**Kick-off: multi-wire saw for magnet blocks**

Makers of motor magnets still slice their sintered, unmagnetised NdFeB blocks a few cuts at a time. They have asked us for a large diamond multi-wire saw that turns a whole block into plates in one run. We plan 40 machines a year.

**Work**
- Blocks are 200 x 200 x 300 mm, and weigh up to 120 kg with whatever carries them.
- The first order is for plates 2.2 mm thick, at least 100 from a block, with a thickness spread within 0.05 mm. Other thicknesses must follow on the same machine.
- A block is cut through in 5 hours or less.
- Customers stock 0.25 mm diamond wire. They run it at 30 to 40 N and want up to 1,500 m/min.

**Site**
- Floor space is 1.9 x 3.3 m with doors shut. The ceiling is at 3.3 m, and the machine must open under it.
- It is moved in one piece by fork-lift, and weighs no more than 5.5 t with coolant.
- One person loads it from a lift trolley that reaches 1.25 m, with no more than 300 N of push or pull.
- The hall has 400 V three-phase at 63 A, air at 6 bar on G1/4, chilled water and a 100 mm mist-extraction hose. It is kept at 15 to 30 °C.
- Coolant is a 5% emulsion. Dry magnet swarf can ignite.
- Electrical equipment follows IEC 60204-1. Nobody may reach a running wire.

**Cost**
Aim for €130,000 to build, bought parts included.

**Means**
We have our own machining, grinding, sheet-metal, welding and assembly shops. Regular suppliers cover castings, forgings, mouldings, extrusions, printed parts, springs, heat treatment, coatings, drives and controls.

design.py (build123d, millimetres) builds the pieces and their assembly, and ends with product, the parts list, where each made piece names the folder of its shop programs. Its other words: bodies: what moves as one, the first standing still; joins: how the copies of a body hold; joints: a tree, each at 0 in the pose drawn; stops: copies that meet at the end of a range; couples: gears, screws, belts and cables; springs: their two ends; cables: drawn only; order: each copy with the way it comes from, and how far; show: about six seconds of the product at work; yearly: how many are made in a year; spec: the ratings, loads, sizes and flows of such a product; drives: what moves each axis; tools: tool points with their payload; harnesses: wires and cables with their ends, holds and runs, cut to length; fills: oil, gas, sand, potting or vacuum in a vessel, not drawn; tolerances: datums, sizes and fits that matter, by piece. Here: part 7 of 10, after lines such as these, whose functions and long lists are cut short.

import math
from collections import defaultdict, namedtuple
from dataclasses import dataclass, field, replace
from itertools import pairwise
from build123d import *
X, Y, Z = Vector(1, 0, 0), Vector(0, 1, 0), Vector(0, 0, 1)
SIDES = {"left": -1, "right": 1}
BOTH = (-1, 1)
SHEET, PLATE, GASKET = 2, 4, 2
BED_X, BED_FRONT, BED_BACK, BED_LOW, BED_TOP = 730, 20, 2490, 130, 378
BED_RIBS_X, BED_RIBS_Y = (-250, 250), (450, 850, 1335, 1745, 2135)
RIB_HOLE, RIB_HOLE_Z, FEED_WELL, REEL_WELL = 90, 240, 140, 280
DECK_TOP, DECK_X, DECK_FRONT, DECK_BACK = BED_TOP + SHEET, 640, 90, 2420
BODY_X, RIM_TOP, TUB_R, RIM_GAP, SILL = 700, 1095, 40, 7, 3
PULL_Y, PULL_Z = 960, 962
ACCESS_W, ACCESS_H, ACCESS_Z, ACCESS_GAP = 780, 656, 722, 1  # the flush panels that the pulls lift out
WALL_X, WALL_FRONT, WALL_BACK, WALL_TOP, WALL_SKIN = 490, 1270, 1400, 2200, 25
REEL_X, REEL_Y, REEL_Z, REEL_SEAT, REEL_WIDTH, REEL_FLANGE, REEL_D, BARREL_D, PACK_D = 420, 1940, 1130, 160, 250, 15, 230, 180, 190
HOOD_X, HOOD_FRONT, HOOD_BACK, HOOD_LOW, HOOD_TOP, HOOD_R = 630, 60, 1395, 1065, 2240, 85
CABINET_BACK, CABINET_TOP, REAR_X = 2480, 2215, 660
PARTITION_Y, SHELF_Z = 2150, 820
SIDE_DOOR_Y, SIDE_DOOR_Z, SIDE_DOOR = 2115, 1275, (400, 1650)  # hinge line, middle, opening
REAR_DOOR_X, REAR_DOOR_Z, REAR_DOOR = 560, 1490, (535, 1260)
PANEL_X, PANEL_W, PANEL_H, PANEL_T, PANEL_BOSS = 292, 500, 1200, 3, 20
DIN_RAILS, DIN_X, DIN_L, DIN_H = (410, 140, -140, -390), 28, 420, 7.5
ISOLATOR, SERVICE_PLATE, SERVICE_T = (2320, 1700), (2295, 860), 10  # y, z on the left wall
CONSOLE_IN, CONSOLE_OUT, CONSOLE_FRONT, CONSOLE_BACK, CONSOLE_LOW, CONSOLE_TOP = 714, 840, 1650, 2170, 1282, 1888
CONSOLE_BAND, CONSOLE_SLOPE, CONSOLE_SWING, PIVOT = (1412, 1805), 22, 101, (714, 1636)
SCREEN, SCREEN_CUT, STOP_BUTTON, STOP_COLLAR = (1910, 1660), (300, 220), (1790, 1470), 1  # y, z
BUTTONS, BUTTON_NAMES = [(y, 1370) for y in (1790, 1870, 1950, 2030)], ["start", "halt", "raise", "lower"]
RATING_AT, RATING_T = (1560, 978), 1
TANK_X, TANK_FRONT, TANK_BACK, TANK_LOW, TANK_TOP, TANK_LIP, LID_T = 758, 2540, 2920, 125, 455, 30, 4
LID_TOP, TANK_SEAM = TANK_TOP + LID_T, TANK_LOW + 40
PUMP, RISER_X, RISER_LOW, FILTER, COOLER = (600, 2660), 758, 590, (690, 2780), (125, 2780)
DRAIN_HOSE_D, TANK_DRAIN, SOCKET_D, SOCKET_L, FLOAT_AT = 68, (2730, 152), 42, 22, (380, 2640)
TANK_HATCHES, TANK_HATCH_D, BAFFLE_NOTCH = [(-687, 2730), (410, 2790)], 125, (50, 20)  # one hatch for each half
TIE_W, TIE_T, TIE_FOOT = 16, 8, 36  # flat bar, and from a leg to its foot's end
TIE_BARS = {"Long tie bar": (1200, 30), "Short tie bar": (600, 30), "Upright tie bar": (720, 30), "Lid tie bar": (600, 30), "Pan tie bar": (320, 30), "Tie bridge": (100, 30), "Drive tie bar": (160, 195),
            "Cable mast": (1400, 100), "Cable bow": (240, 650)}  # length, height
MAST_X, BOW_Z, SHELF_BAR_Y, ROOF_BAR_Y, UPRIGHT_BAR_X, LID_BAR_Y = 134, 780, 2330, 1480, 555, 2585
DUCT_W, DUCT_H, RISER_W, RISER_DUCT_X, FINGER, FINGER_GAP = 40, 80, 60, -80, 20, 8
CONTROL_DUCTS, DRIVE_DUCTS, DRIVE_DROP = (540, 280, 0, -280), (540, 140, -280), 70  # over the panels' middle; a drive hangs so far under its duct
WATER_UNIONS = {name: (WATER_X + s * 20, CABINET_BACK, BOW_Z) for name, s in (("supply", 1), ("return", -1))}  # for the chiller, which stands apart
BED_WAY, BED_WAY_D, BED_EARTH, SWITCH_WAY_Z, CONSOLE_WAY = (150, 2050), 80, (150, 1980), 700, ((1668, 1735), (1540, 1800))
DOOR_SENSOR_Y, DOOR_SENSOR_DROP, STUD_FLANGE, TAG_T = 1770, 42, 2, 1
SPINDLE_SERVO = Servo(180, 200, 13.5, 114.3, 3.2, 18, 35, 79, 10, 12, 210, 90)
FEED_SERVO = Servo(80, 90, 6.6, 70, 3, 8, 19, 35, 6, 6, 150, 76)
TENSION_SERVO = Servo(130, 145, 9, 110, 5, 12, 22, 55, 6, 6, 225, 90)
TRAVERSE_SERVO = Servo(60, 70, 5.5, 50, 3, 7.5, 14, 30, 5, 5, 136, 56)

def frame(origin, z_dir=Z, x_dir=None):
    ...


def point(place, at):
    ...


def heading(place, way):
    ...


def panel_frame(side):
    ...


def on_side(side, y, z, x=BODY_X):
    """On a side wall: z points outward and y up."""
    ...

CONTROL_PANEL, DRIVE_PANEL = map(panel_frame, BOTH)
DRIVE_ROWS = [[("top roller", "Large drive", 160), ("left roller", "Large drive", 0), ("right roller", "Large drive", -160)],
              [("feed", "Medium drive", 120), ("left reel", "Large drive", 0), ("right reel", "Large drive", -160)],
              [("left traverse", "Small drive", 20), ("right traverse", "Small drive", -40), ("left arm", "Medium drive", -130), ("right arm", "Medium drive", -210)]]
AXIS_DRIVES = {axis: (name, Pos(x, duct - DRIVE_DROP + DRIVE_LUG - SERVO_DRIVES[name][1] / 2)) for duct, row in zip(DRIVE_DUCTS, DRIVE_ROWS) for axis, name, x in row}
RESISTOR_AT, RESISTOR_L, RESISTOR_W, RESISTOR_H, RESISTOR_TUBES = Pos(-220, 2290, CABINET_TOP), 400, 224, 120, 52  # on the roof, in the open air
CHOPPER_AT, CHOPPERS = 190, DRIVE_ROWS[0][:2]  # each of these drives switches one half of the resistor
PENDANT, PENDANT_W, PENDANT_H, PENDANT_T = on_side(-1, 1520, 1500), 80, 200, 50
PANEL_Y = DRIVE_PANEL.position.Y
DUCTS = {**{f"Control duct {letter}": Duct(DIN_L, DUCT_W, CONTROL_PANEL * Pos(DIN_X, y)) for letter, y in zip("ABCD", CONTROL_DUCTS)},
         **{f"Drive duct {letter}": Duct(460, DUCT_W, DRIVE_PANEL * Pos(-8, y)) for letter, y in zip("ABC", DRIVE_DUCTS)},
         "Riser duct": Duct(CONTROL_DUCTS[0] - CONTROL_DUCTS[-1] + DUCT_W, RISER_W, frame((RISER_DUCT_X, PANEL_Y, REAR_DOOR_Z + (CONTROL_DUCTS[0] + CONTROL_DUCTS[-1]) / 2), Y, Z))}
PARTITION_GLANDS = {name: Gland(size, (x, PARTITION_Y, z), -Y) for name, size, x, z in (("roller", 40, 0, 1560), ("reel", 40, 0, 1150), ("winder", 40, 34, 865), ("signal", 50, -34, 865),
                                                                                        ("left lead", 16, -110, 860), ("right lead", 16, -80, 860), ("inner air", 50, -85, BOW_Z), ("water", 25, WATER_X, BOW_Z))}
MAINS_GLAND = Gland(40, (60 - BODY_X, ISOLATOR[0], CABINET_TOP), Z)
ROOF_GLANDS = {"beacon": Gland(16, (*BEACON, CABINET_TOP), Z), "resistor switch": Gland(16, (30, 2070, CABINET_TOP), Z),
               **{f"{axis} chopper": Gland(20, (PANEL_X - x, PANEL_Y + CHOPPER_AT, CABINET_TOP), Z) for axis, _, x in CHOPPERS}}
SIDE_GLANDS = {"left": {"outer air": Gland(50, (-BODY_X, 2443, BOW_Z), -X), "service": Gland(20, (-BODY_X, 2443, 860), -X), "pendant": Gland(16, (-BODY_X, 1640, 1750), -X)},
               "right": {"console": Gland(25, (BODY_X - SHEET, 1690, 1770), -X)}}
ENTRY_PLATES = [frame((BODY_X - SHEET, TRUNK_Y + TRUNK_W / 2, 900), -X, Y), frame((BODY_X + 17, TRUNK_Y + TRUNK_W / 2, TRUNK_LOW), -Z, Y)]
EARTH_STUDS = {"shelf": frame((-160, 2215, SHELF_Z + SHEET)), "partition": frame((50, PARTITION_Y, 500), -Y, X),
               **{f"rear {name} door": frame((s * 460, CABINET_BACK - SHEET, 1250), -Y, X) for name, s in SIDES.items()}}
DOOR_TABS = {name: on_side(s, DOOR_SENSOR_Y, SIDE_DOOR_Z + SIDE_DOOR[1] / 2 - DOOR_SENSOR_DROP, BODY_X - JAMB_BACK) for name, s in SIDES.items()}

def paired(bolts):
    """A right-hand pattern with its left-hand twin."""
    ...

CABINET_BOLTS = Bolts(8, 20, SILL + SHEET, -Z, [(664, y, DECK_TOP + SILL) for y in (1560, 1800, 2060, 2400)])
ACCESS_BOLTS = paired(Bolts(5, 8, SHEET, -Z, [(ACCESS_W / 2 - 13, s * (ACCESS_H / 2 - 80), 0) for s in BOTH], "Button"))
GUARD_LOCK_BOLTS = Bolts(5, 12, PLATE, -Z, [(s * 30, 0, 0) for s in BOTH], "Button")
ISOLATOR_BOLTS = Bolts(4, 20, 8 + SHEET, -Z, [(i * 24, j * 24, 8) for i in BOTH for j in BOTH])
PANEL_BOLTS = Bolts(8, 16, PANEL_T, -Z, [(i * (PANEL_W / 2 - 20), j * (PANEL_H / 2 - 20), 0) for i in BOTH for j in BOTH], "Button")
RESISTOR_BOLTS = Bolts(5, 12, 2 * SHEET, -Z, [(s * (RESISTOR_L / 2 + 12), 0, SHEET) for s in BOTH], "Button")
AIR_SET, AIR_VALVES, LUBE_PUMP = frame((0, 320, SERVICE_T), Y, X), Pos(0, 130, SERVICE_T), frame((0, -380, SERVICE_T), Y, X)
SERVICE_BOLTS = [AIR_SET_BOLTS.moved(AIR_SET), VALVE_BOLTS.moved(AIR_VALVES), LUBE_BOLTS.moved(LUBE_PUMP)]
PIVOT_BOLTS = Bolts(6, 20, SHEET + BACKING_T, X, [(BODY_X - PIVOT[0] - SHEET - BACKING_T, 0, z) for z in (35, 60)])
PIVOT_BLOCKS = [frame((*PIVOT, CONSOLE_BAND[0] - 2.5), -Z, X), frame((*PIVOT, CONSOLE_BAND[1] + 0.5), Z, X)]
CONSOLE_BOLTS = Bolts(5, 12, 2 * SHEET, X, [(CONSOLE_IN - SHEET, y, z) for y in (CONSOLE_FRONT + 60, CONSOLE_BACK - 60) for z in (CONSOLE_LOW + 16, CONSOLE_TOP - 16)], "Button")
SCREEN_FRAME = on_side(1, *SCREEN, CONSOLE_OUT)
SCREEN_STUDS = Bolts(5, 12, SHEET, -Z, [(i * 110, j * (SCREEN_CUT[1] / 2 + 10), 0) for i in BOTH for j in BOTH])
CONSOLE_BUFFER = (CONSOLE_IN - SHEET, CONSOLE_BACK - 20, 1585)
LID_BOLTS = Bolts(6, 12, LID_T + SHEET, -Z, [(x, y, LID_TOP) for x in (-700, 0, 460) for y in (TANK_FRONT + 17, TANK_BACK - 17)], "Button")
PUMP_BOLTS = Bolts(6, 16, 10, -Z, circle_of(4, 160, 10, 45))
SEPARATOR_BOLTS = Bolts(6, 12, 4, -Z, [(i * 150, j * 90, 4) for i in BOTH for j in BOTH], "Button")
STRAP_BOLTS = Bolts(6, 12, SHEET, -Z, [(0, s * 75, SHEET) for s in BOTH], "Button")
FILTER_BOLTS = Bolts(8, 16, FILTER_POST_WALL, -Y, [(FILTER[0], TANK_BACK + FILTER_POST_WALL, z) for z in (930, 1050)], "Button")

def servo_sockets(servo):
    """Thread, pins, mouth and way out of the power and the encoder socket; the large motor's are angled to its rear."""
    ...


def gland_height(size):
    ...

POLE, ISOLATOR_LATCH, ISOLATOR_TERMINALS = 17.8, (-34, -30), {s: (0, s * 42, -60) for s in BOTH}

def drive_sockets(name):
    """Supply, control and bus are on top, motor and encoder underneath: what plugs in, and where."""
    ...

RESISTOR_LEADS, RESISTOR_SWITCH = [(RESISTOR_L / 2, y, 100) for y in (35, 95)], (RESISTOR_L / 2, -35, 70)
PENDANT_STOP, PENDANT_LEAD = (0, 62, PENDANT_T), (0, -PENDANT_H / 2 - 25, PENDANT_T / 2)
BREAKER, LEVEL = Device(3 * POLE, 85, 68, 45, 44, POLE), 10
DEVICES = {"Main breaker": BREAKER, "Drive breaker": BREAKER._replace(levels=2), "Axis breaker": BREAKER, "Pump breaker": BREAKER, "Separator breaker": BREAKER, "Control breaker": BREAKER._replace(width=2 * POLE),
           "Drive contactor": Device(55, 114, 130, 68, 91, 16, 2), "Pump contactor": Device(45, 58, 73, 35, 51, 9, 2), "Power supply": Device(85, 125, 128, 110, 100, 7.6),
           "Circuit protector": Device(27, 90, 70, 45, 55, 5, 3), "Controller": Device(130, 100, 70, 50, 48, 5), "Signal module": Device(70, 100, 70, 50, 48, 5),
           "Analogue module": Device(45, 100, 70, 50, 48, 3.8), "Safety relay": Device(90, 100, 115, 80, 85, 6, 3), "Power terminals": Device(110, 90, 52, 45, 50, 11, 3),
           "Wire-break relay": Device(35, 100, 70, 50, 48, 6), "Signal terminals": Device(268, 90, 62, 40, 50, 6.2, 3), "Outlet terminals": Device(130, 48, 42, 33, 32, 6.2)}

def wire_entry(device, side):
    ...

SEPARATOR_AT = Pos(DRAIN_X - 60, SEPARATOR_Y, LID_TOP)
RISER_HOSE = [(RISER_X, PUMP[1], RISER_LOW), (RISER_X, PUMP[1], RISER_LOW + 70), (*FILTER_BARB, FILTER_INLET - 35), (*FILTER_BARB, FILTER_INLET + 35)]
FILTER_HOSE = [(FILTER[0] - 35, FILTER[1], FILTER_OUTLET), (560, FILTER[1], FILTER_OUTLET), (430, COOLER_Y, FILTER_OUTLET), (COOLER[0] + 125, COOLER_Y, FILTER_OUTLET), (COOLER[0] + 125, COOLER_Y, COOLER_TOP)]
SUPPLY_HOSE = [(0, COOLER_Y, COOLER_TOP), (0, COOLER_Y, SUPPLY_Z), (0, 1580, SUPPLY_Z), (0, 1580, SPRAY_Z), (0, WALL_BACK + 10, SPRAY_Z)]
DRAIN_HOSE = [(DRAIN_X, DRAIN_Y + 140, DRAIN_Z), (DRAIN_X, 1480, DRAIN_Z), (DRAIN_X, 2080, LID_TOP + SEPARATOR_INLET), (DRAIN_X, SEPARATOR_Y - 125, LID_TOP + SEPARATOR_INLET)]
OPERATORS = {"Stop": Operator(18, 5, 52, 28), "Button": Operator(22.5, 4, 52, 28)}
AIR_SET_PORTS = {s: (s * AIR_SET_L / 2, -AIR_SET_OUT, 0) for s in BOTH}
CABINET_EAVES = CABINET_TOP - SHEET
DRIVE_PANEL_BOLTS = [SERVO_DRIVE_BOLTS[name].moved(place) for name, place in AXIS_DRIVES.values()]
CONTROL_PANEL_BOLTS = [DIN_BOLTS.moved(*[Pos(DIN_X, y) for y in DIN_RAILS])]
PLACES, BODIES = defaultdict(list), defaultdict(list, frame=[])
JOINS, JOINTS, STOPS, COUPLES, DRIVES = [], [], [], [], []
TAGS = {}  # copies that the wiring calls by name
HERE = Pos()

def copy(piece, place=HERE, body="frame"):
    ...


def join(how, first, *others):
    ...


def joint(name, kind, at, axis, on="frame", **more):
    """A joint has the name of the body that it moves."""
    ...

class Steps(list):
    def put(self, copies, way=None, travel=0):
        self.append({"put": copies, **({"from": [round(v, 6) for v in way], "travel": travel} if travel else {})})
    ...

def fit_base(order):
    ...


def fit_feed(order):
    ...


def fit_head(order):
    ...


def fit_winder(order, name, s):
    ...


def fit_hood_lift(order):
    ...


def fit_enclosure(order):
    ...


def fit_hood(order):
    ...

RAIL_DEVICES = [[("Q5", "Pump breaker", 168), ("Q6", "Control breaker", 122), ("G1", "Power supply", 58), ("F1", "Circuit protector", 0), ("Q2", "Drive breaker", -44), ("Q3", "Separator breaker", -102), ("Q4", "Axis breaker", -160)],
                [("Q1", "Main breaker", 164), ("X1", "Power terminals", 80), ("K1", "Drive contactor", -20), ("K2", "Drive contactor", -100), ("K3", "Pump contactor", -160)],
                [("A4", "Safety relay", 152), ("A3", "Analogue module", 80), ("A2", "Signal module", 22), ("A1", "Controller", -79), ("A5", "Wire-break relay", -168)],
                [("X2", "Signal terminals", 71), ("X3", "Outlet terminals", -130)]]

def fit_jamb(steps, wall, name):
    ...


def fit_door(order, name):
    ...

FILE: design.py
def fit_cabinet(order):
    cabinet, service = Steps(), on_side(-1, *SERVICE_PLATE)
    partition = cabinet.add("Partition")
    for s in BOTH:
        join("weld", partition, *cabinet.put([copy("Panel boss", frame(at, Y)) for at in PANEL_BOLTS.moved(panel_frame(s)).along(PANEL_T)], Y, 20))
    cabinet.tie_bar("bow", partition, "Cable bow", frame((0, PARTITION_Y, BOW_Z), -Y, X))
    for name, s in SIDES.items():
        cabinet.tie_bar(f"{name} mast", partition, "Cable mast", frame((s * MAST_X, PARTITION_Y, 1300), -Y, Z))
    shelf = cabinet.weld(partition, "Cabinet shelf", HERE, Y, 30)
    cabinet.tie_bar("shelf bar", shelf, "Long tie bar", Pos(0, SHELF_BAR_Y, SHELF_Z + SHEET))
    cabinet.tie_bar("shelf bridge", shelf, "Tie bridge", Pos(-290, 2245, SHELF_Z + SHEET))
    cabinet.earth_stud("partition", partition)
    cabinet.earth_stud("shelf", shelf)
    sides = [cabinet.weld(partition, f"Cabinet side {name}", HERE, X * s, 60) for name, s in SIDES.items()]
    for (name, s), side in zip(SIDES.items(), sides):
        cabinet.weld(side, "Cabinet sill", frame((0, 0, (1 - s) * (DECK_TOP + SILL / 2)), Z * s, X * s), -Z, 20)
        cabinet.weld(fit_jamb(cabinet, side, f"{name} door"), "Sensor tab", DOOR_TABS[name], X * -s, 20)
    cabinet.weld(sides[1], "Pivot backing", HERE, -X, 50)
    trunk = cabinet.weld(sides[1], "Cable trunk", HERE, X, 20)
    cabinet.weld(sides[0], "Service plate", service, -X, 20)
    back = Steps()
    rear = back.add("Cabinet rear")
    for name in SIDES:
        fit_jamb(back, rear, f"rear {name} door")
    back.weld(rear, "Mullion rib", Pos(0, CABINET_BACK - SHEET, REAR_DOOR_Z), -Y, 20)
    cabinet.group("cabinet rear", back, Y, 50)
    join("weld", rear, shelf, *sides)
    top = Steps()
    roof = top.add("Cabinet roof")
    top.clinch(roof, RESISTOR_BOLTS.moved(RESISTOR_AT))
    top.tie_bar("roof spine", roof, "Short tie bar", frame((-MAST_X, 1805, CABINET_EAVES), -Z, Y))
    top.tie_bar("roof bar", roof, "Long tie bar", frame((0, ROOF_BAR_Y, CABINET_EAVES), -Z, X))
    cabinet.group("cabinet roof", top, Z, 50)
    join("weld", roof, *sides)
    cabinet.glands(PARTITION_GLANDS, partition)
    for name, at in WATER_UNIONS.items():
        TAGS[f"water {name}"] = cabinet.add("Hose union", frame(at, Y), Y, 25)
        cabinet.add("Bulkhead nut", frame(Vector(at) - Y * SHEET, -Y), -Y, 30)
    for tag in ("partition", "shelf"):
        cabinet.earth_nut(tag)
    order.group("cabinet", cabinet, Y, 1150)
    order.screw_singly(paired(CABINET_BOLTS), sunk=120, then=lambda seat: [Y * (SIDE_DOOR_Y - SIDE_DOOR[0] / 2 - seat.Y)])
    for k, s in enumerate(BOTH):
        join("glue", order.add("Hood seal", Pos(s * (HOOD_X + 23), WALL_BACK), X * s, 100), f"Upright-{k + 1}")
    join("glue", order.add("Rating plate", on_side(1, *RATING_AT), X, 20), sides[1])
    for glands, sheet in zip((ROOF_GLANDS, *SIDE_GLANDS.values()), (roof, *sides)):
        order.glands(glands, sheet)
    for place, sheet in zip(ENTRY_PLATES, (sides[1], trunk)):
        join("snap", order.add("Entry plate", place, heading(place, Z), 10), sheet)
    for name, tab in DOOR_TABS.items():
        order.lead([copy("Guard lock", tab), copy("Guard tongue", tab, f"{name} door")], heading(tab, -Z) * 30, Z * -70, Y * 30, heading(tab, Z) * 200)
        order.screw(GUARD_LOCK_BOLTS.moved(tab))
    TAGS["mains gland"] = order.add("Mains gland M40", Pos(MAINS_GLAND.at), Z, 15)
    order.lead([copy("Mains gland nut", frame(Vector(MAINS_GLAND.at) - Z * SHEET, -Z))], Z * -250, X * 300, Y * 300)
    order.add("Braking resistor", RESISTOR_AT, Z, 20)
    order.screw(RESISTOR_BOLTS.moved(RESISTOR_AT))
    pendant = order.put([copy("Pendant stop", PENDANT * Pos(PENDANT_STOP), "pendant stop"), copy("Pendant", PENDANT)], -X, 20)
    join("magnet", pendant[1], sides[0])
    joint("pendant stop", "slide", point(PENDANT, PENDANT_STOP), X, range=[0, OPERATORS["Stop"].travel], holds_by=pendant)
    order.put([copy("Air set", service * AIR_SET), copy("Valve terminal", service * AIR_VALVES), copy("Lube pump", service * LUBE_PUMP)], -X, 30)
    order.elbow("air outlet", "Air elbow", service * AIR_SET * frame(AIR_SET_PORTS[1], X, -Z))
    for bolts in SERVICE_BOLTS:
        order.screw(bolts.moved(service))
    isolator = on_side(-1, *ISOLATOR)
    switch = order.put([copy("Isolator knob", isolator, "isolator"), copy("Isolator", isolator)], -X, 80)
    contacts = copy("Isolator contacts", isolator)
    order.lead([contacts], X * 300, Y * 300)
    join("snap", contacts, switch[1])
    order.screw(ISOLATOR_BOLTS.moved(isolator))
    joint("isolator", "hinge", isolator.position, -X, range=[0, 90], holds_by=switch)


def fit_panels(order):
    weldment = Steps()
    drives = weldment.add("Drive panel", DRIVE_PANEL)
    for tag, duct in zip(("roller bar", "reel bar"), DRIVE_DUCTS[1:]):
        weldment.tie_bar(tag, drives, "Drive tie bar", DRIVE_PANEL * Pos(0, duct - 38))
    order.group("drive panel", weldment, Y, 320)
    controls = order.add("Control panel", CONTROL_PANEL, Y, 320)
    order.screw(PANEL_BOLTS.moved(DRIVE_PANEL, CONTROL_PANEL))
    TAGS.update({f"{axis} drive": copy(name, DRIVE_PANEL * place) for axis, (name, place) in AXIS_DRIVES.items()})
    order.put([TAGS[f"{axis} drive"] for axis in AXIS_DRIVES], Y, 320)
    rails = order.put([copy("Top-hat rail", CONTROL_PANEL * Pos(DIN_X, y)) for y in DIN_RAILS], Y, 320)
    for place, patterns in ((DRIVE_PANEL, DRIVE_PANEL_BOLTS), (CONTROL_PANEL, CONTROL_PANEL_BOLTS)):
        for bolts in patterns:
            order.screw(bolts.moved(place))
    for rail, y, devices in zip(rails, DIN_RAILS, RAIL_DEVICES):
        TAGS.update({tag: copy(piece, CONTROL_PANEL * Pos(DIN_X + x, y, DIN_H)) for tag, piece, x in devices})
        for device in order.put([TAGS[tag] for tag, _, _ in devices], Y, 320):
            join("snap", device, rail)
    for name, duct in DUCTS.items():
        join("glue", order.add(name, duct.place, Y, 320), drives if name.startswith("Drive") else controls)


def fit_console(order):
    box, body = Steps(), "console"
    shell = box.add("Console shell", body=body)
    box.clinch(shell, CONSOLE_BOLTS, body)
    front = box.weld(shell, "Console end", Pos(0, CONSOLE_FRONT), -Y, 20, body)
    box.weld(shell, "Console end", Pos(0, CONSOLE_BACK - SHEET), Y, 20, body)
    box.tie_bar("console bridge", front, "Tie bridge", frame((780, CONSOLE_FRONT + SHEET, 1480), Y, Z), body, -X, 100)
    leaf = box.weld(front, "Console leaf", HERE, -Y, 20, body)
    box.weld(leaf, "Console knuckle", Pos(*PIVOT), -Y, 20, body)
    joint(body, "hinge", (*PIVOT, CONSOLE_BAND[0] + 20), -Z, range=[0, CONSOLE_SWING], holds_by="hand")
    join("glue", *box.put([copy("Touch panel", SCREEN_FRAME, body), copy("Touch screen", SCREEN_FRAME, body)], X, 70))
    box.nuts(SCREEN_STUDS.moved(SCREEN_FRAME), body)
    box.add("Stop collar", on_side(1, *STOP_BUTTON, CONSOLE_OUT), X, 20, body)
    controls = [("Stop", "emergency stop", STOP_BUTTON, STOP_COLLAR), *[("Button", f"{name} button", at, 0) for name, at in zip(BUTTON_NAMES, BUTTONS)]]
    for kind, name, at, collar in controls:
        place = on_side(1, *at, CONSOLE_OUT + collar)
        pair = box.put([copy(f"{kind} head", place, name), copy(f"{kind} body", place, body)], X, 60)
        box.add(f"{kind} nut", on_side(1, *at, CONSOLE_OUT), -X, 60, body)
        join("snap", box.add(f"{kind} contacts", place, -X, 60, body), pair[1])
        joint(name, "slide", place.position, -X, body, range=[0, OPERATORS[kind].travel], holds_by=pair)
    back = Steps()
    back.add("Console back", body=body)
    buffer = back.add("Console buffer", frame(CONSOLE_BUFFER, -X), -X, 20, body)
    back.add("Nut M5", frame(Vector(CONSOLE_BUFFER) + X * SHEET, X), X, 20, body)
    box.group("console back", back, -X, 30)
    box.screw(CONSOLE_BOLTS, body)
    box.add("Pivot washer", Pos(*PIVOT, CONSOLE_BAND[0] - 2.5), -Z, 140)
    for k, place in enumerate(PIVOT_BLOCKS):
        pivot = Steps()
        join("press", pivot.add("Pivot block", place), pivot.add("Pivot pin", place * Pos(0, 0, -40), heading(place, -Z), 30))
        box.group(f"pivot {k + 1}", pivot, heading(place, Z), 180)
    order.group(body, box, X, 50)
    order.screw(PIVOT_BOLTS.moved(*PIVOT_BLOCKS))
    STOPS.extend({"joint": body, "at": at, "between": [piece, "Cabinet side right-1"]} for at, piece in ((0, buffer), (CONSOLE_SWING, leaf)))


def fit_coolant_unit(order):
    tank = Steps()
    trough = tank.add("Tank trough")
    back = tank.weld(trough, "Tank back", HERE, Z, 20)
    for k, wall in enumerate((trough, back)):
        tank.clinch(wall, replace(LID_BOLTS, seats=LID_BOLTS.seats[k::2]))
    tank.weld(trough, "Tank baffle", HERE, X, 800)
    for s, piece in zip(BOTH, ("Tank drain end", "Tank end")):
        tank.weld(trough, piece, Pos(s * (TANK_X + SHEET / 2), 0), X * s, 20)
        tank.weld(trough, "Tank skid", Pos(s * 560, 0), -Z, 20)
    drain, level = on_side(-1, *TANK_DRAIN, TANK_X + SHEET), Pos(*FLOAT_AT, LID_TOP)
    tank.weld("Tank drain end-1", "Tank socket", drain, -X, 20)
    join("weld", tank.weld(back, "Filter post", HERE, Y, 20), trough)
    lid = tank.add("Tank lid", HERE, Z, 20)
    tank.weld(lid, "Tank socket", level, Z, 20)
    tank.tie_bar("lid bar", lid, "Lid tie bar", Pos(180, LID_BAR_Y, LID_TOP))
    tank.screw(LID_BOLTS)
    tank.add("Tank plug", drain * Pos(0, 0, SOCKET_L), -X, 25)
    for at in TANK_HATCHES:
        join("rests", tank.add("Tank hatch", Pos(*at, LID_TOP), Z, 30), lid)
    tank.add("Float switch", level * Pos(0, 0, SOCKET_L), Z, 260)
    pump, cooler = Pos(*PUMP, LID_TOP), Pos(*COOLER, LID_TOP)
    tank.add("Cooler", cooler, Z, 20)
    for piece, place, bolts, travel in (("Coolant pump", pump, PUMP_BOLTS, 290), ("Magnetic separator", SEPARATOR_AT, SEPARATOR_BOLTS, 20), ("Cooler strap", cooler, STRAP_BOLTS, 130)):
        tank.add(piece, place, Z, travel)
        tank.screw(bolts.moved(place))
    swarf_bin = copy("Swarf bin", SEPARATOR_AT * Pos(-255, 0))
    tank.lead([swarf_bin], Z * 4, X * -200)  # over the hatch's rim
    join("rests", swarf_bin, lid)
    tank.add("Pump elbow", pump, X, 30)
    tank.add("Bag filter", HERE, X, 200)
    tank.screw(FILTER_BOLTS)
    order.group("coolant unit", tank, Y, 200)
    for piece, corners, clamp, stubs in (("Riser hose", RISER_HOSE, "Hose clamp", ("Pump elbow-1", "Bag filter-1")), ("Filter hose", FILTER_HOSE, "Hose clamp", ("Bag filter-1", "Cooler-1")),
                                         ("Supply hose", SUPPLY_HOSE, "Hose clamp", ("Cooler-1", "Hose tail-1")),
                                         ("Drain hose", DRAIN_HOSE, "Drain hose clamp", ("Drain elbow-1", "Magnetic separator-1"))):
        hose = order.lay(piece, "threaded")
        join("press", hose, *stubs)
        for end, onward in (map(Vector, corners[:2]), map(Vector, corners[:-3:-1])):
            join("clamp", order.lay(clamp, "opened", frame(end, onward - end) * Pos(0, 0, 14)), hose)


def fit_access_panels(order):
    for name, s in SIDES.items():
        panel, place = Steps(), on_side(s, PULL_Y, ACCESS_Z)
        sheet = panel.add("Access panel", place)
        join("snap", panel.add("Flush pull", on_side(s, PULL_Y, PULL_Z), X * s, 30), sheet)
        order.group(f"{name} access panel", panel, X * s, 100)
        order.screw(ACCESS_BOLTS.moved(place))


def lay_out():
    order = Steps()
    fit_base(order)
    fit_feed(order)
    fit_enclosure(order)
    fit_head(order)
    fit_hood_lift(order)
    for name, s in SIDES.items():
        fit_winder(order, name, s)
    fit_hood(order)
    fit_cabinet(order)
    fit_panels(order)
    fit_door(order, "right door")
    fit_console(order)
    for name in ("left door", "rear left door", "rear right door"):
        fit_door(order, name)
    fit_coolant_unit(order)
    fit_access_panels(order)
    return order


# ---------------------------------------------------------------- Wiring and tubes
HARNESSES, DUCT_TAPS = [], defaultdict(set)
PLUG_OUT = {"M23": 64, "M17": 52, "M12": 40, "D-sub": 34, "RJ45": 22, "ring": 11, "pluggable": 10, "ferrule": 5}  # from the socket to the free cable
ANGLED_PLUG, SLACK, TAUT, POWER_DEPTH, CONTROL_DEPTH, EARTH = 20, 1.01, 1.08, 25, 55, "green-yellow"
IN_PLACE = {"fitted_in_place": True}  # ferrules and plugs that go on once the cable has passed its glands
COLOURS = ("brown", "blue", "black", "white", "grey", "pink", "red", "violet", "green", "yellow")
PHASE_COLOURS = ("brown", "black", "grey", EARTH, "red", "white")
Cable = namedtuple("Cable", "kind d colours pins", defaults=[COLOURS, "12345678"])  # pins: those of a round plug, core by core
MAINS_CABLE, FAN_CABLE = Cable("5x16 cable", 22.5, ("brown", "black", "grey", "blue", EARTH)), Cable("3x0.75 cable", 5.7, ("brown", "blue", EARTH))
PUMP_CABLE, SEPARATOR_CABLE = Cable("4x1 cable", 7, PHASE_COLOURS), Cable("4x0.75 cable", 6.4, PHASE_COLOURS)
SPINDLE_CABLE, BRAKE_MOTOR_CABLE, ARM_CABLE = (Cable(f"{cores} screened cable", d, PHASE_COLOURS, "126345") for cores, d in (("4x2.5", 10.1), ("6x0.75", 8.1), ("4x1", 7.5)))
ENCODER_CABLE, CELL_CABLE, LOOP_CABLE = Cable("6x0.25 screened cable", 6.1), Cable("4x0.25 screened cable", 5.3), Cable("2x0.25 screened cable", 4.7, pins="13")
SENSOR_CABLE, FOUR_CORE, EIGHT_CORE = Cable("3x0.34 cable", 4.7, pins="134"), Cable("4x0.34 cable", 5.2, pins="1342"), Cable("8x0.25 cable", 6.3, pins="27315684")  # IEC 61076-2-101
PISTON_CABLE, EDGE_CABLE, PENDANT_CABLE = Cable("3x0.14 cable", 3.5), Cable("2x0.25 cable", 4), Cable("8x0.25 cable", 6.1)
RESISTOR_CABLE, THERMAL_CABLE = Cable("3x2.5 screened silicone cable", 11.3, ("brown", "black", EARTH)), Cable("2x0.75 silicone cable", 6)
TWO_CORE, STOP_CABLE, BUTTON_CABLE, NETWORK = Cable("2x0.5 cable", 5, pins="13"), Cable("4x0.5 cable", 5.7), Cable("10x0.5 cable", 8.3), Cable("Cat6", 6, ["green"])
TUBES = {8: Cable("PU hose 8x5", 8, ["blue"]), 6: Cable("PU hose 6x4", 6, ["grey"]), 4: Cable("PA hose 4x2.5", 4, ["white"])}
WATER_TUBE = Cable("PU hose 8x5", 8, ["green"])


def listed(vector):
    return [round(value, 3) for value in Vector(vector)]


def piece_and_place(tag):
    piece, number = TAGS.get(tag, tag).rsplit("-", 1)
    return piece, PLACES[piece][int(number) - 1]


@dataclass(eq=False)
class End:
    """A plug, or a row of terminals, whose pins are taken in turn. A block, and the two levels of twin terminals, give each wire a clamp of its own."""
    name: str
    on: str
    by: str
    at: Vector
    out: Vector
    row: Vector = None
    exit: Vector = None
    pitch: float = 0
    levels: int = 1
    rise: float = LEVEL
    more: dict = field(default_factory=dict)
    nets: list = field(default_factory=list)
    clamps: str = ""

    def pin(self, net):
        if self.clamps or net not in self.nets:
            self.nets.append(net)
        return str(len(self.nets) if self.clamps else self.nets.index(net) + 1)

    def slots(self):
        """Column and level of each pin; the clamps of one net lie together."""
        poles = list(dict.fromkeys(self.nets))
        taken = [(poles.index(net), self.nets[:k].count(net)) for k, net in enumerate(self.nets)]
        return taken if self.clamps == "twin" else [divmod(sorted(taken).index(clamp), self.levels) for clamp in taken]

    def tail(self):
        """Where the cable leaves, and its way."""
        if self.exit:
            return self.at + (self.out + self.exit) * ANGLED_PLUG, self.exit
        return self.at + self.out * PLUG_OUT.get(self.by.split()[0], 0), self.out

    def entry(self):
        entry = {"by": self.by, **{key: listed(way) for key in ("at", "out", "row", "exit") if (way := getattr(self, key))}, **self.more}
        if self.on:
            entry["on"] = self.on
        if self.pitch:
            first = self.at - self.row * self.pitch * max(self.slots())[0] / 2 - self.row.cross(self.out) * self.rise * (self.levels - 1) / 2
            entry["pins"] = {str(k + 1): listed(first + self.row * self.pitch * column + self.row.cross(self.out) * self.rise * level) for k, (column, level) in enumerate(self.slots())}
        return entry


def end(name, tag, by, at, out, **more):
    """On a copy, in the frame of its piece; an angled plug's exit is in the machine's frame."""
    place = piece_and_place(tag)[1]
    row = heading(place, out).cross(more["exit"]) if "exit" in more else heading(place, Y if out.X else X)
    return End(name, TAGS.get(tag, tag), by, point(place, at), heading(place, out), row, **more)


@dataclass(eq=False)
class Hold:
    """A gland, a tie on one face of a piece, or a loose fork. along points away from the switchgear."""
    at: Vector
    along: Vector
    piece: str = ""
    side: Vector = None

class Harness:
    """Each wire, cable and tube names its way: ends, holds, and points that it is led past. Ways between the same holds share a run."""

    def __init__(self, name, taut=False):
        self.name, self.taut, self.ways, self.single, self.jacketed, self.slack = name, taut, [], [], [], {}
        HARNESSES.append(self)

    def wires(self, way, nets, size, amps, colour="black"):
        for net in nets:
            shade = {"PE": EARTH, "N": "light blue", "10N": "light blue"}.get(net.split(">")[-1], colour)
            self.single.append([net, *[f"{stop.name}.{stop.pin(net)}" for stop in (way[0], way[-1])], f"{size} mm2 {shade}", *[amps] * (net != "PE")])
            self.ways.append((way, 1.2 + 1.5 * math.sqrt(size), False))

    def cable(self, cable, way, nets=(), amps=0.1):
        cores = [[net, *[cable.pins[k] if stop.by.startswith("M") else stop.pin(net) for stop in (way[0], way[-1])], cable.colours[k], amps * (net != "PE")] for k, net in enumerate(nets)]
        self.jacketed.append({"kind": cable.kind, "d": cable.d, "from": way[0].name, "to": way[-1].name, **({"cores": cores} if cores else {"colour": cable.colours[0]})})
        self.ways.append((way, cable.d, True))

    def centre(self, hold):
        """A tied bundle lies on its bar."""
        sizes = sorted(d for way, d, _ in self.ways if hold in way)
        return hold.at + hold.side * min(sum(sizes), max(1.2 * math.hypot(*sizes), sum(sizes[-2:]))) / 2 if hold.side else hold.at

    def spans(self):
        """The stretches between ends, holds and forks at which ways part, and whether they are springy."""
        meeting, spans = defaultdict(set), {}
        for way, _, _ in self.ways:
            for pair in pairwise(stop for stop in way if isinstance(stop, (End, Hold))):
                for stop in pair:
                    meeting[stop].add(frozenset(pair))
        for way, _, springy in self.ways:
            stops = [k for k, stop in enumerate(way) if isinstance(stop, End) or isinstance(stop, Hold) and (stop.piece or len(meeting[stop]) > 2)]
            for i, j in pairwise(stops):
                spans.setdefault(frozenset((way[i], way[j])), (way[i], [Vector(getattr(lead, "at", lead)) for lead in way[i + 1:j]], way[j], springy))
        return list(spans.values())

    def free_length(self, first, leads, last):
        start, leaving = first.tail() if isinstance(first, End) else (self.centre(first), first.along)
        finish, backward = last.tail() if isinstance(last, End) else (self.centre(last), -last.along)
        way = [start, *leads, finish]
        length = Edge.make_spline(way, tangents=[leaving, -backward]).length * SLACK
        if self.taut:  # in the open, a run keeps close to its points
            length = min(length, TAUT * sum((b - a).length for a, b in pairwise(way)))
        return round(length + self.slack.get(last, 0))

    def entry(self):
        spans, runs = self.spans(), []
        stops = list(dict.fromkeys(stop for first, _, last, _ in spans for stop in (first, last)))
        names = {stop: getattr(stop, "name", f"h{k}") for k, stop in enumerate(stops)}
        for first, leads, last, springy in spans:
            via = [names[first], *map(listed, leads), names[last]]
            if springy:
                bundled = sum(first in way and last in way for way, _, _ in self.ways) > 1
                runs.append({"via": [via[0], self.free_length(first, leads, last), *via[1:]], **({"cover": "ties"} if bundled else {})})
            else:
                runs.append({"via": via, **({"in": f"{duct}-1"} if (duct := duct_at(first.at)) and duct == duct_at(last.at) else {"dressed": True})})
        holds = {names[stop]: {**({"tie" if stop.side else "by": stop.piece} if stop.piece else {}), "at": listed(self.centre(stop)), "along": listed(stop.along)} for stop in stops if isinstance(stop, Hold)}
        return {"name": self.name, "ends": {stop.name: stop.entry() for stop in stops if isinstance(stop, End)}, "holds": holds, "runs": runs, "wires": self.single, "cables": self.jacketed}


def through(name, way):
    piece, place = piece_and_place(f"{name} gland")
    return Hold(point(place, (0, 0, (6 + gland_height(int(piece[-2:]))) / 2)), way, TAGS[f"{name} gland"])


def ties(tag, side, way, *marks, leg=0):
    """Ties on a bar's back, or on one of its legs; marks are coordinates in the machine's frame."""
    piece, place = piece_and_place(tag)
    length, height = TIE_BARS[piece]
    across = TIE_W if round(side.dot(heading(place, Y))) else TIE_T
    start, axis = point(place, (leg * length / 2, 0, height)) + side * across / 2, Vector(*map(abs, way))
    return [Hold(start + axis * (mark - start.dot(axis)), way, TAGS[tag], side) for mark in marks]


def duct_at(at):
    for name, (length, width, place) in DUCTS.items():
        x, y, z = point(place.inverse(), at)
        if abs(x) < length / 2 and abs(y) < width / 2 and 0 < z < DUCT_H:
            return name


def break_finger(at, way):
    name = duct_at(at)
    DUCT_TAPS[name].add((round(point(DUCTS[name].place.inverse(), at).X), round(heading(DUCTS[name].place.inverse(), way).Y)))


class Loom(Harness):
    """Single wires in the ducts of both panels, at one depth; they change rows in the riser."""

    def __init__(self, name, depth, colour):
        super().__init__(name)
        self.y, self.colour, self.forks, self.leads, self.links = PANEL_Y + depth, colour, {}, {}, []

    def fork(self, x, z):
        return self.forks.setdefault((x, z), Hold(Vector(x, self.y, z), Z if x == RISER_DUCT_X else X))

    def tap(self, terminal):
        """Where a terminal's wires meet the duct that it faces."""
        rows = [REAR_DOOR_Z + y for y in (DRIVE_DUCTS if terminal.at.X > 0 else CONTROL_DUCTS)]
        z = min((z for z in rows if (z - terminal.at.Z) * terminal.out.Z > 0), key=lambda z: abs(z - terminal.at.Z))
        x = FINGER * round(self.leads.get(terminal, [terminal.at])[-1].X / FINGER)
        if terminal not in self.leads:
            break_finger(self.fork(x, z).at, -terminal.out)
        return x, z

    def link(self, nets, size, amps, *terminals):
        for first, last in pairwise(terminals):
            (x0, z0), (x1, z1) = self.tap(first), self.tap(last)
            corners = [self.fork(*at) for at in dict.fromkeys([(x0, z0), *[(RISER_DUCT_X, z0), (RISER_DUCT_X, z1)] * (z0 != z1 or x0 * x1 < 0), (x1, z1)])]
            for x, z in ((x0, z0), (x1, z1)) * (len(corners) > 2):
                break_finger(self.fork(RISER_DUCT_X, z).at, X * math.copysign(1, x))
            self.links.append((first, corners, last, nets, size, amps))

    def lay(self):
        """Once all forks are known, each wire is led through those on its way."""
        for first, corners, last, nets, size, amps in self.links:
            way = corners[:1]
            for a, b in pairwise(corners):
                between = [fork for fork in self.forks.values() if fork is not a and (fork.at - a.at).length + (fork.at - b.at).length < (b.at - a.at).length + 0.01]
                way += sorted(between, key=lambda fork: (fork.at - a.at).length)
            self.wires([first, *map(tuple, self.leads.get(first, [])), *way, last], nets, size, amps, self.colour)


def terminals(tag, side, x=0, name="", **more):
    """On top of a device on the rails, or underneath."""
    device = DEVICES[piece_and_place(tag)[0]]
    return end(f"{tag} {name or ('top' if side > 0 else 'bottom')}", tag, "ferrule", wire_entry(device, side) + X * x, Y * side, **{"pitch": device.pitch, "levels": device.levels, **more})


def under_nose(tag):
    device = DEVICES[piece_and_place(tag)[0]]
    return Vector(0, -device.nose / 2, (device.shoulder + device.depth) / 2)


def on_drive(axis, socket, **more):
    name = AXIS_DRIVES[axis][0]
    by, at = drive_sockets(name)[socket]
    pitch = 10.2 if name == "Large drive" and socket in ("supply", "chopper") else 5.2 * (by == "ferrule")
    return end(f"{axis} drive {socket}", f"{axis} drive", by, at, Y * math.copysign(1, at[1]), pitch=pitch, **more)


def ring_tag(tag, way):
    place = EARTH_STUDS[tag]
    return End(f"{tag} earth", TAGS[f"{tag} earth"], "ring M6", point(place, (0, 0, STUD_FLANGE)), way, heading(place, Z))


def phases(number):
    return [f"{number}L{k}" for k in (1, 2, 3)]


class Strip:
    """A row of terminals, taken from its left end on: the panel's wires on top, the machine's cables underneath."""

    def __init__(self, tag):
        self.tag, self.device = tag, DEVICES[piece_and_place(tag)[0]]
        self.edge = self.device.width / 2 - 3

    def take(self, name, count):
        width = math.ceil(count / self.device.levels) * self.device.pitch
        self.edge -= width
        return [terminals(self.tag, side, self.edge + width / 2, name, rise=side * LEVEL, more=IN_PLACE) for side in (1, -1)]  # a pin has the same tier on both sides


def wire_power(outlets):
    """Isolator, main breaker Q1 and block X1; K1 and K2 in series feed the drives; pump and 24 V supply branch off before them."""
    inlet, outlet = (end(f"isolator {name}", "Isolator contacts-1", "ferrule", ISOLATOR_TERMINALS[s], Y * s, pitch=POLE) for name, s in (("in", 1), ("out", -1)))
    gland = through("mains", -Z)
    Harness("Mains lead").cable(MAINS_CABLE, [End("mains 400 V", "", "open", gland.at + Z * 100, -Z), gland, inlet], [*phases(""), "N", "PE"], 36)

    loom = Loom("Power loom", POWER_DEPTH, "black")
    loom.leads[outlet] = [Vector(outlet.at.X, outlet.at.Y, REAR_DOOR_Z), *[Vector(x, loom.y, REAR_DOOR_Z) for x in (outlet.at.X, -520)]]
    top, low = ({tag: terminals(tag, side, clamps="twin" * (tag in ("Q2", "K1", "K2", "K3"))) for tag in ("Q1", "Q2", "Q3", "Q4", "Q5", "Q6", "K1", "K2", "K3", "G1")} for side in (1, -1))
    feed, branches, onward, earth, returns = (terminals("X1", side, x, name, clamps="block") for side, x, name in ((1, 40, "in"), (1, 0, "branches"), (1, -40, "drives"), (-1, 40, "earth"), (-1, -20, "returns")))
    loom.link(phases(1), 16, 36, outlet, low["Q1"])
    loom.link(["N", "PE"], 16, 5, outlet, earth)
    loom.link(phases(2), 16, 36, top["Q1"], feed)
    loom.link(phases(2), 16, 34, onward, top["K1"])
    loom.link(phases(3), 16, 34, low["K1"], low["K2"])
    loom.link(phases(4), 16, 30, top["K2"], low["Q2"])
    loom.link(phases(4), 10, 4, top["K2"], low["Q4"])
    supply = {axis: on_drive(axis, "supply", levels=2, clamps="twin") for axis in AXIS_DRIVES}
    rollers, reels = ([supply[axis] for axis in AXIS_DRIVES if axis.endswith(kind)] for kind in ("roller", "reel"))
    for drives in (rollers, reels):  # one breaker for all that share the DC link
        loom.link(phases(5), 6, 6 * len(drives), top["Q2"], *drives)
        loom.link(["PE"], 6, 0, returns, *drives)
    loom.link(["DC+", "DC-"], 6, 8, *rollers[::-1], *reels)  # the braking reel feeds the others
    for phase, axes in zip(phases(7), (["feed"], ["left traverse", "left arm"], ["right traverse", "right arm"])):
        loom.link([phase], 1.5, 4, top["Q4"], *map(supply.get, axes))
        loom.link(["N", "PE"], 1.5, 4, returns, *map(supply.get, axes))
    for k, ((axis, _, _), at, leads) in enumerate(zip(CHOPPERS, RESISTOR_LEADS, ([], [(170, 2385, CABINET_TOP + 105)])), 1):
        resistor = end(f"braking resistor {k}", "Braking resistor-1", "ferrule", at, X, more=IN_PLACE)
        Harness(f"Braking resistor cable {k}").cable(RESISTOR_CABLE, [on_drive(axis, "chopper"), through(f"{axis} chopper", Z), *leads, resistor], [f"R{k}+", f"R{k}-", "PE"], 6)
    loom.link(phases(2), 10, 2, branches, low["Q5"])
    loom.link(phases(8), 1.5, 1.9, top["Q5"], top["K3"])
    loom.link(["2L3", "N"], 10, 3, branches, low["Q6"])
    loom.link(["10L", "10N"], 1.5, 2.5, top["Q6"], top["G1"])
    loom.link(["PE"], 1.5, 0, branches, top["G1"])
    loom.link(["0V>PE"], 4, 0, terminals("G1", -1, 1.5 * top["G1"].pitch, "second minus"), earth)  # PELV, to IEC 60204-1

    strip = Strip("X3")
    loom.link(phases(9), 1.5, 0.1, low["K3"], low["Q3"])
    for name, nets, source, amps in (("left fan", ["10L", "10N"], top["Q6"], 0.2), ("earth", ["PE"], returns, 0), ("right fan", ["10L", "10N"], None, 0.2), ("pump", phases(9), low["K3"], 1.8),
                                     ("separator", phases(6), top["Q3"], 0.1)):
        inner, outlets[name] = strip.take(name, len(nets) + 1)
        for net in (*nets, "PE"):
            inner.pin(net)
        if source:  # the right fan is bridged to the left
            loom.link(nets, 16 if name == "earth" else 1.5, amps, source, inner)
    loom.lay()
    shelf, partition, bed = ring_tag("shelf", -X), ring_tag("partition", -Z), End("bed earth", TAGS["bed earth"], "ring M8", Vector(*BED_EARTH, BED_TOP), -X, Z)
    Harness("Cabinet earth").wires([outlets["earth"], (outlets["earth"].at.X, shelf.at.Y, shelf.at.Z + 5), shelf], ["PE"], 16, 0)
    Harness("Bed earth").wires([partition, (partition.at.X, PARTITION_Y - 6, BED_TOP + 50), (partition.at.X, bed.at.Y, BED_TOP + 6), bed], ["PE"], 16, 0)


def wire_servos():
    """A screened power cable and an encoder cable run from each drive to its motor. They are threaded from the motor, and get their plugs at the drive afterwards."""
    roller, reel, winder = (Harness(f"{name} servo cables") for name in ("Roller", "Reel and feed", "Winder"))
    upper, lower = ([*ties(f"{name} bar", Z, -X, 345, 235), through(name, -Y)] for name in ("roller", "reel"))
    lower += [(70, 2020, 1130), *ties("right mast", X, -Z, 950, 660), (*BED_WAY, BED_TOP), Hold(Vector(BED_WAY[0] - 30, BED_WAY[1] - 40, RIB_HOLE_Z), Vector(-0.5, -0.7, -0.5))]
    shelf = [*ties("shelf bar", Z, -X, 320, 170), through("winder", -Y)]
    ways = {"top roller": (roller, upper[2:]), "feed": (reel, [*lower[2:], (0, BED_RIBS_Y[3], RIB_HOLE_Z - 25), (0, BED_RIBS_Y[2], RIB_HOLE_Z - 25)])}
    for name, s in SIDES.items():
        ways[f"{name} roller"] = roller, [*upper[s < 0:], (s * 130, 2000, 1540)]
        ways[f"{name} reel"] = reel, [*lower[s < 0:], (s * BED_RIBS_X[1], REEL_Y - 15, RIB_HOLE_Z - 20), (s * 350, REEL_Y - 60, RIB_HOLE_Z - 60)]
        ways[f"{name} traverse"] = winder, [*shelf[1:], (s * 130, 1960, BOW_Z + 50), *ties("bow", X * s, -Y, 1810, leg=s)]
        ways[f"{name} arm"] = winder, [*shelf, (s * 60, 2040, 900), *ties(f"{name} mast", -Y, Z, 1060, 1300, 1480)]
    for axis, (harness, way) in ways.items():
        servo, cable, amps = {"roller": (SPINDLE_SERVO, SPINDLE_CABLE, 11), "reel": (SPINDLE_SERVO, SPINDLE_CABLE, 11), "feed": (FEED_SERVO, BRAKE_MOTOR_CABLE, 4),
                              "traverse": (TRAVERSE_SERVO, BRAKE_MOTOR_CABLE, 2.6), "arm": (TENSION_SERVO, ARM_CABLE, 6)}[axis.split()[-1]]
        bench = {"after": TAGS[f"{axis} servo"]} if harness is reel else {}  # the motors that hang in the bed are plugged before they go in
        power, encoder = (end(f"{axis} {name}", f"{axis} servo", f"M{thread} {pins}", at, out, more={"keyed": "numbered sleeve", **bench})
                          for name, (thread, pins, at, out) in zip(("motor", "encoder"), servo_sockets(servo)))
        brake = [f"{axis} brake{pole}" for pole in "+-" if cable == BRAKE_MOTOR_CABLE]
        harness.cable(cable, [on_drive(axis, "motor", more=IN_PLACE), *way, power], [*[f"{axis} {phase}" for phase in "UVW"], "PE", *brake], amps)
        harness.cable(ENCODER_CABLE, [on_drive(axis, "encoder", more=IN_PLACE), *way, encoder], [f"{axis} {net}" for net in ("5V", "GND", "data+", "data-", "clock+", "clock-")])

    chain = [axis for row, way in zip(DRIVE_ROWS[::-1], (1, -1, 1)) for axis, _, _ in row[::way]]
    source = end("controller bus", "A1", "RJ45", (-45, 0, DEVICES["Controller"].depth), Z)
    for axis in chain:
        target = on_drive(axis, "bus in")
        (x0, y0, z0), (x1, y1, z1) = source.at, target.at
        if axis == chain[0]:
            leads = [(x0 + 100, y1, z0 - 30), (x1 - 60, y1, z1 + 110)]
        elif z1 > z0 + 1:  # round the end of the row above
            aside = PANEL_X + math.copysign(PANEL_W / 2 + 15, x1 - PANEL_X)
            leads = [(aside, y0 - 30, z0 + 150), (aside, y1, z1 + 20), ((aside + x1) / 2, y1, z1 + 75)]
        else:
            leads = [((x0 + x1) / 2, (y0 + y1) / 2, z1 + 75)]
        Harness(f"Bus to {axis} drive").cable(NETWORK, [source, *leads, target])
        source = on_drive(axis, "bus out")
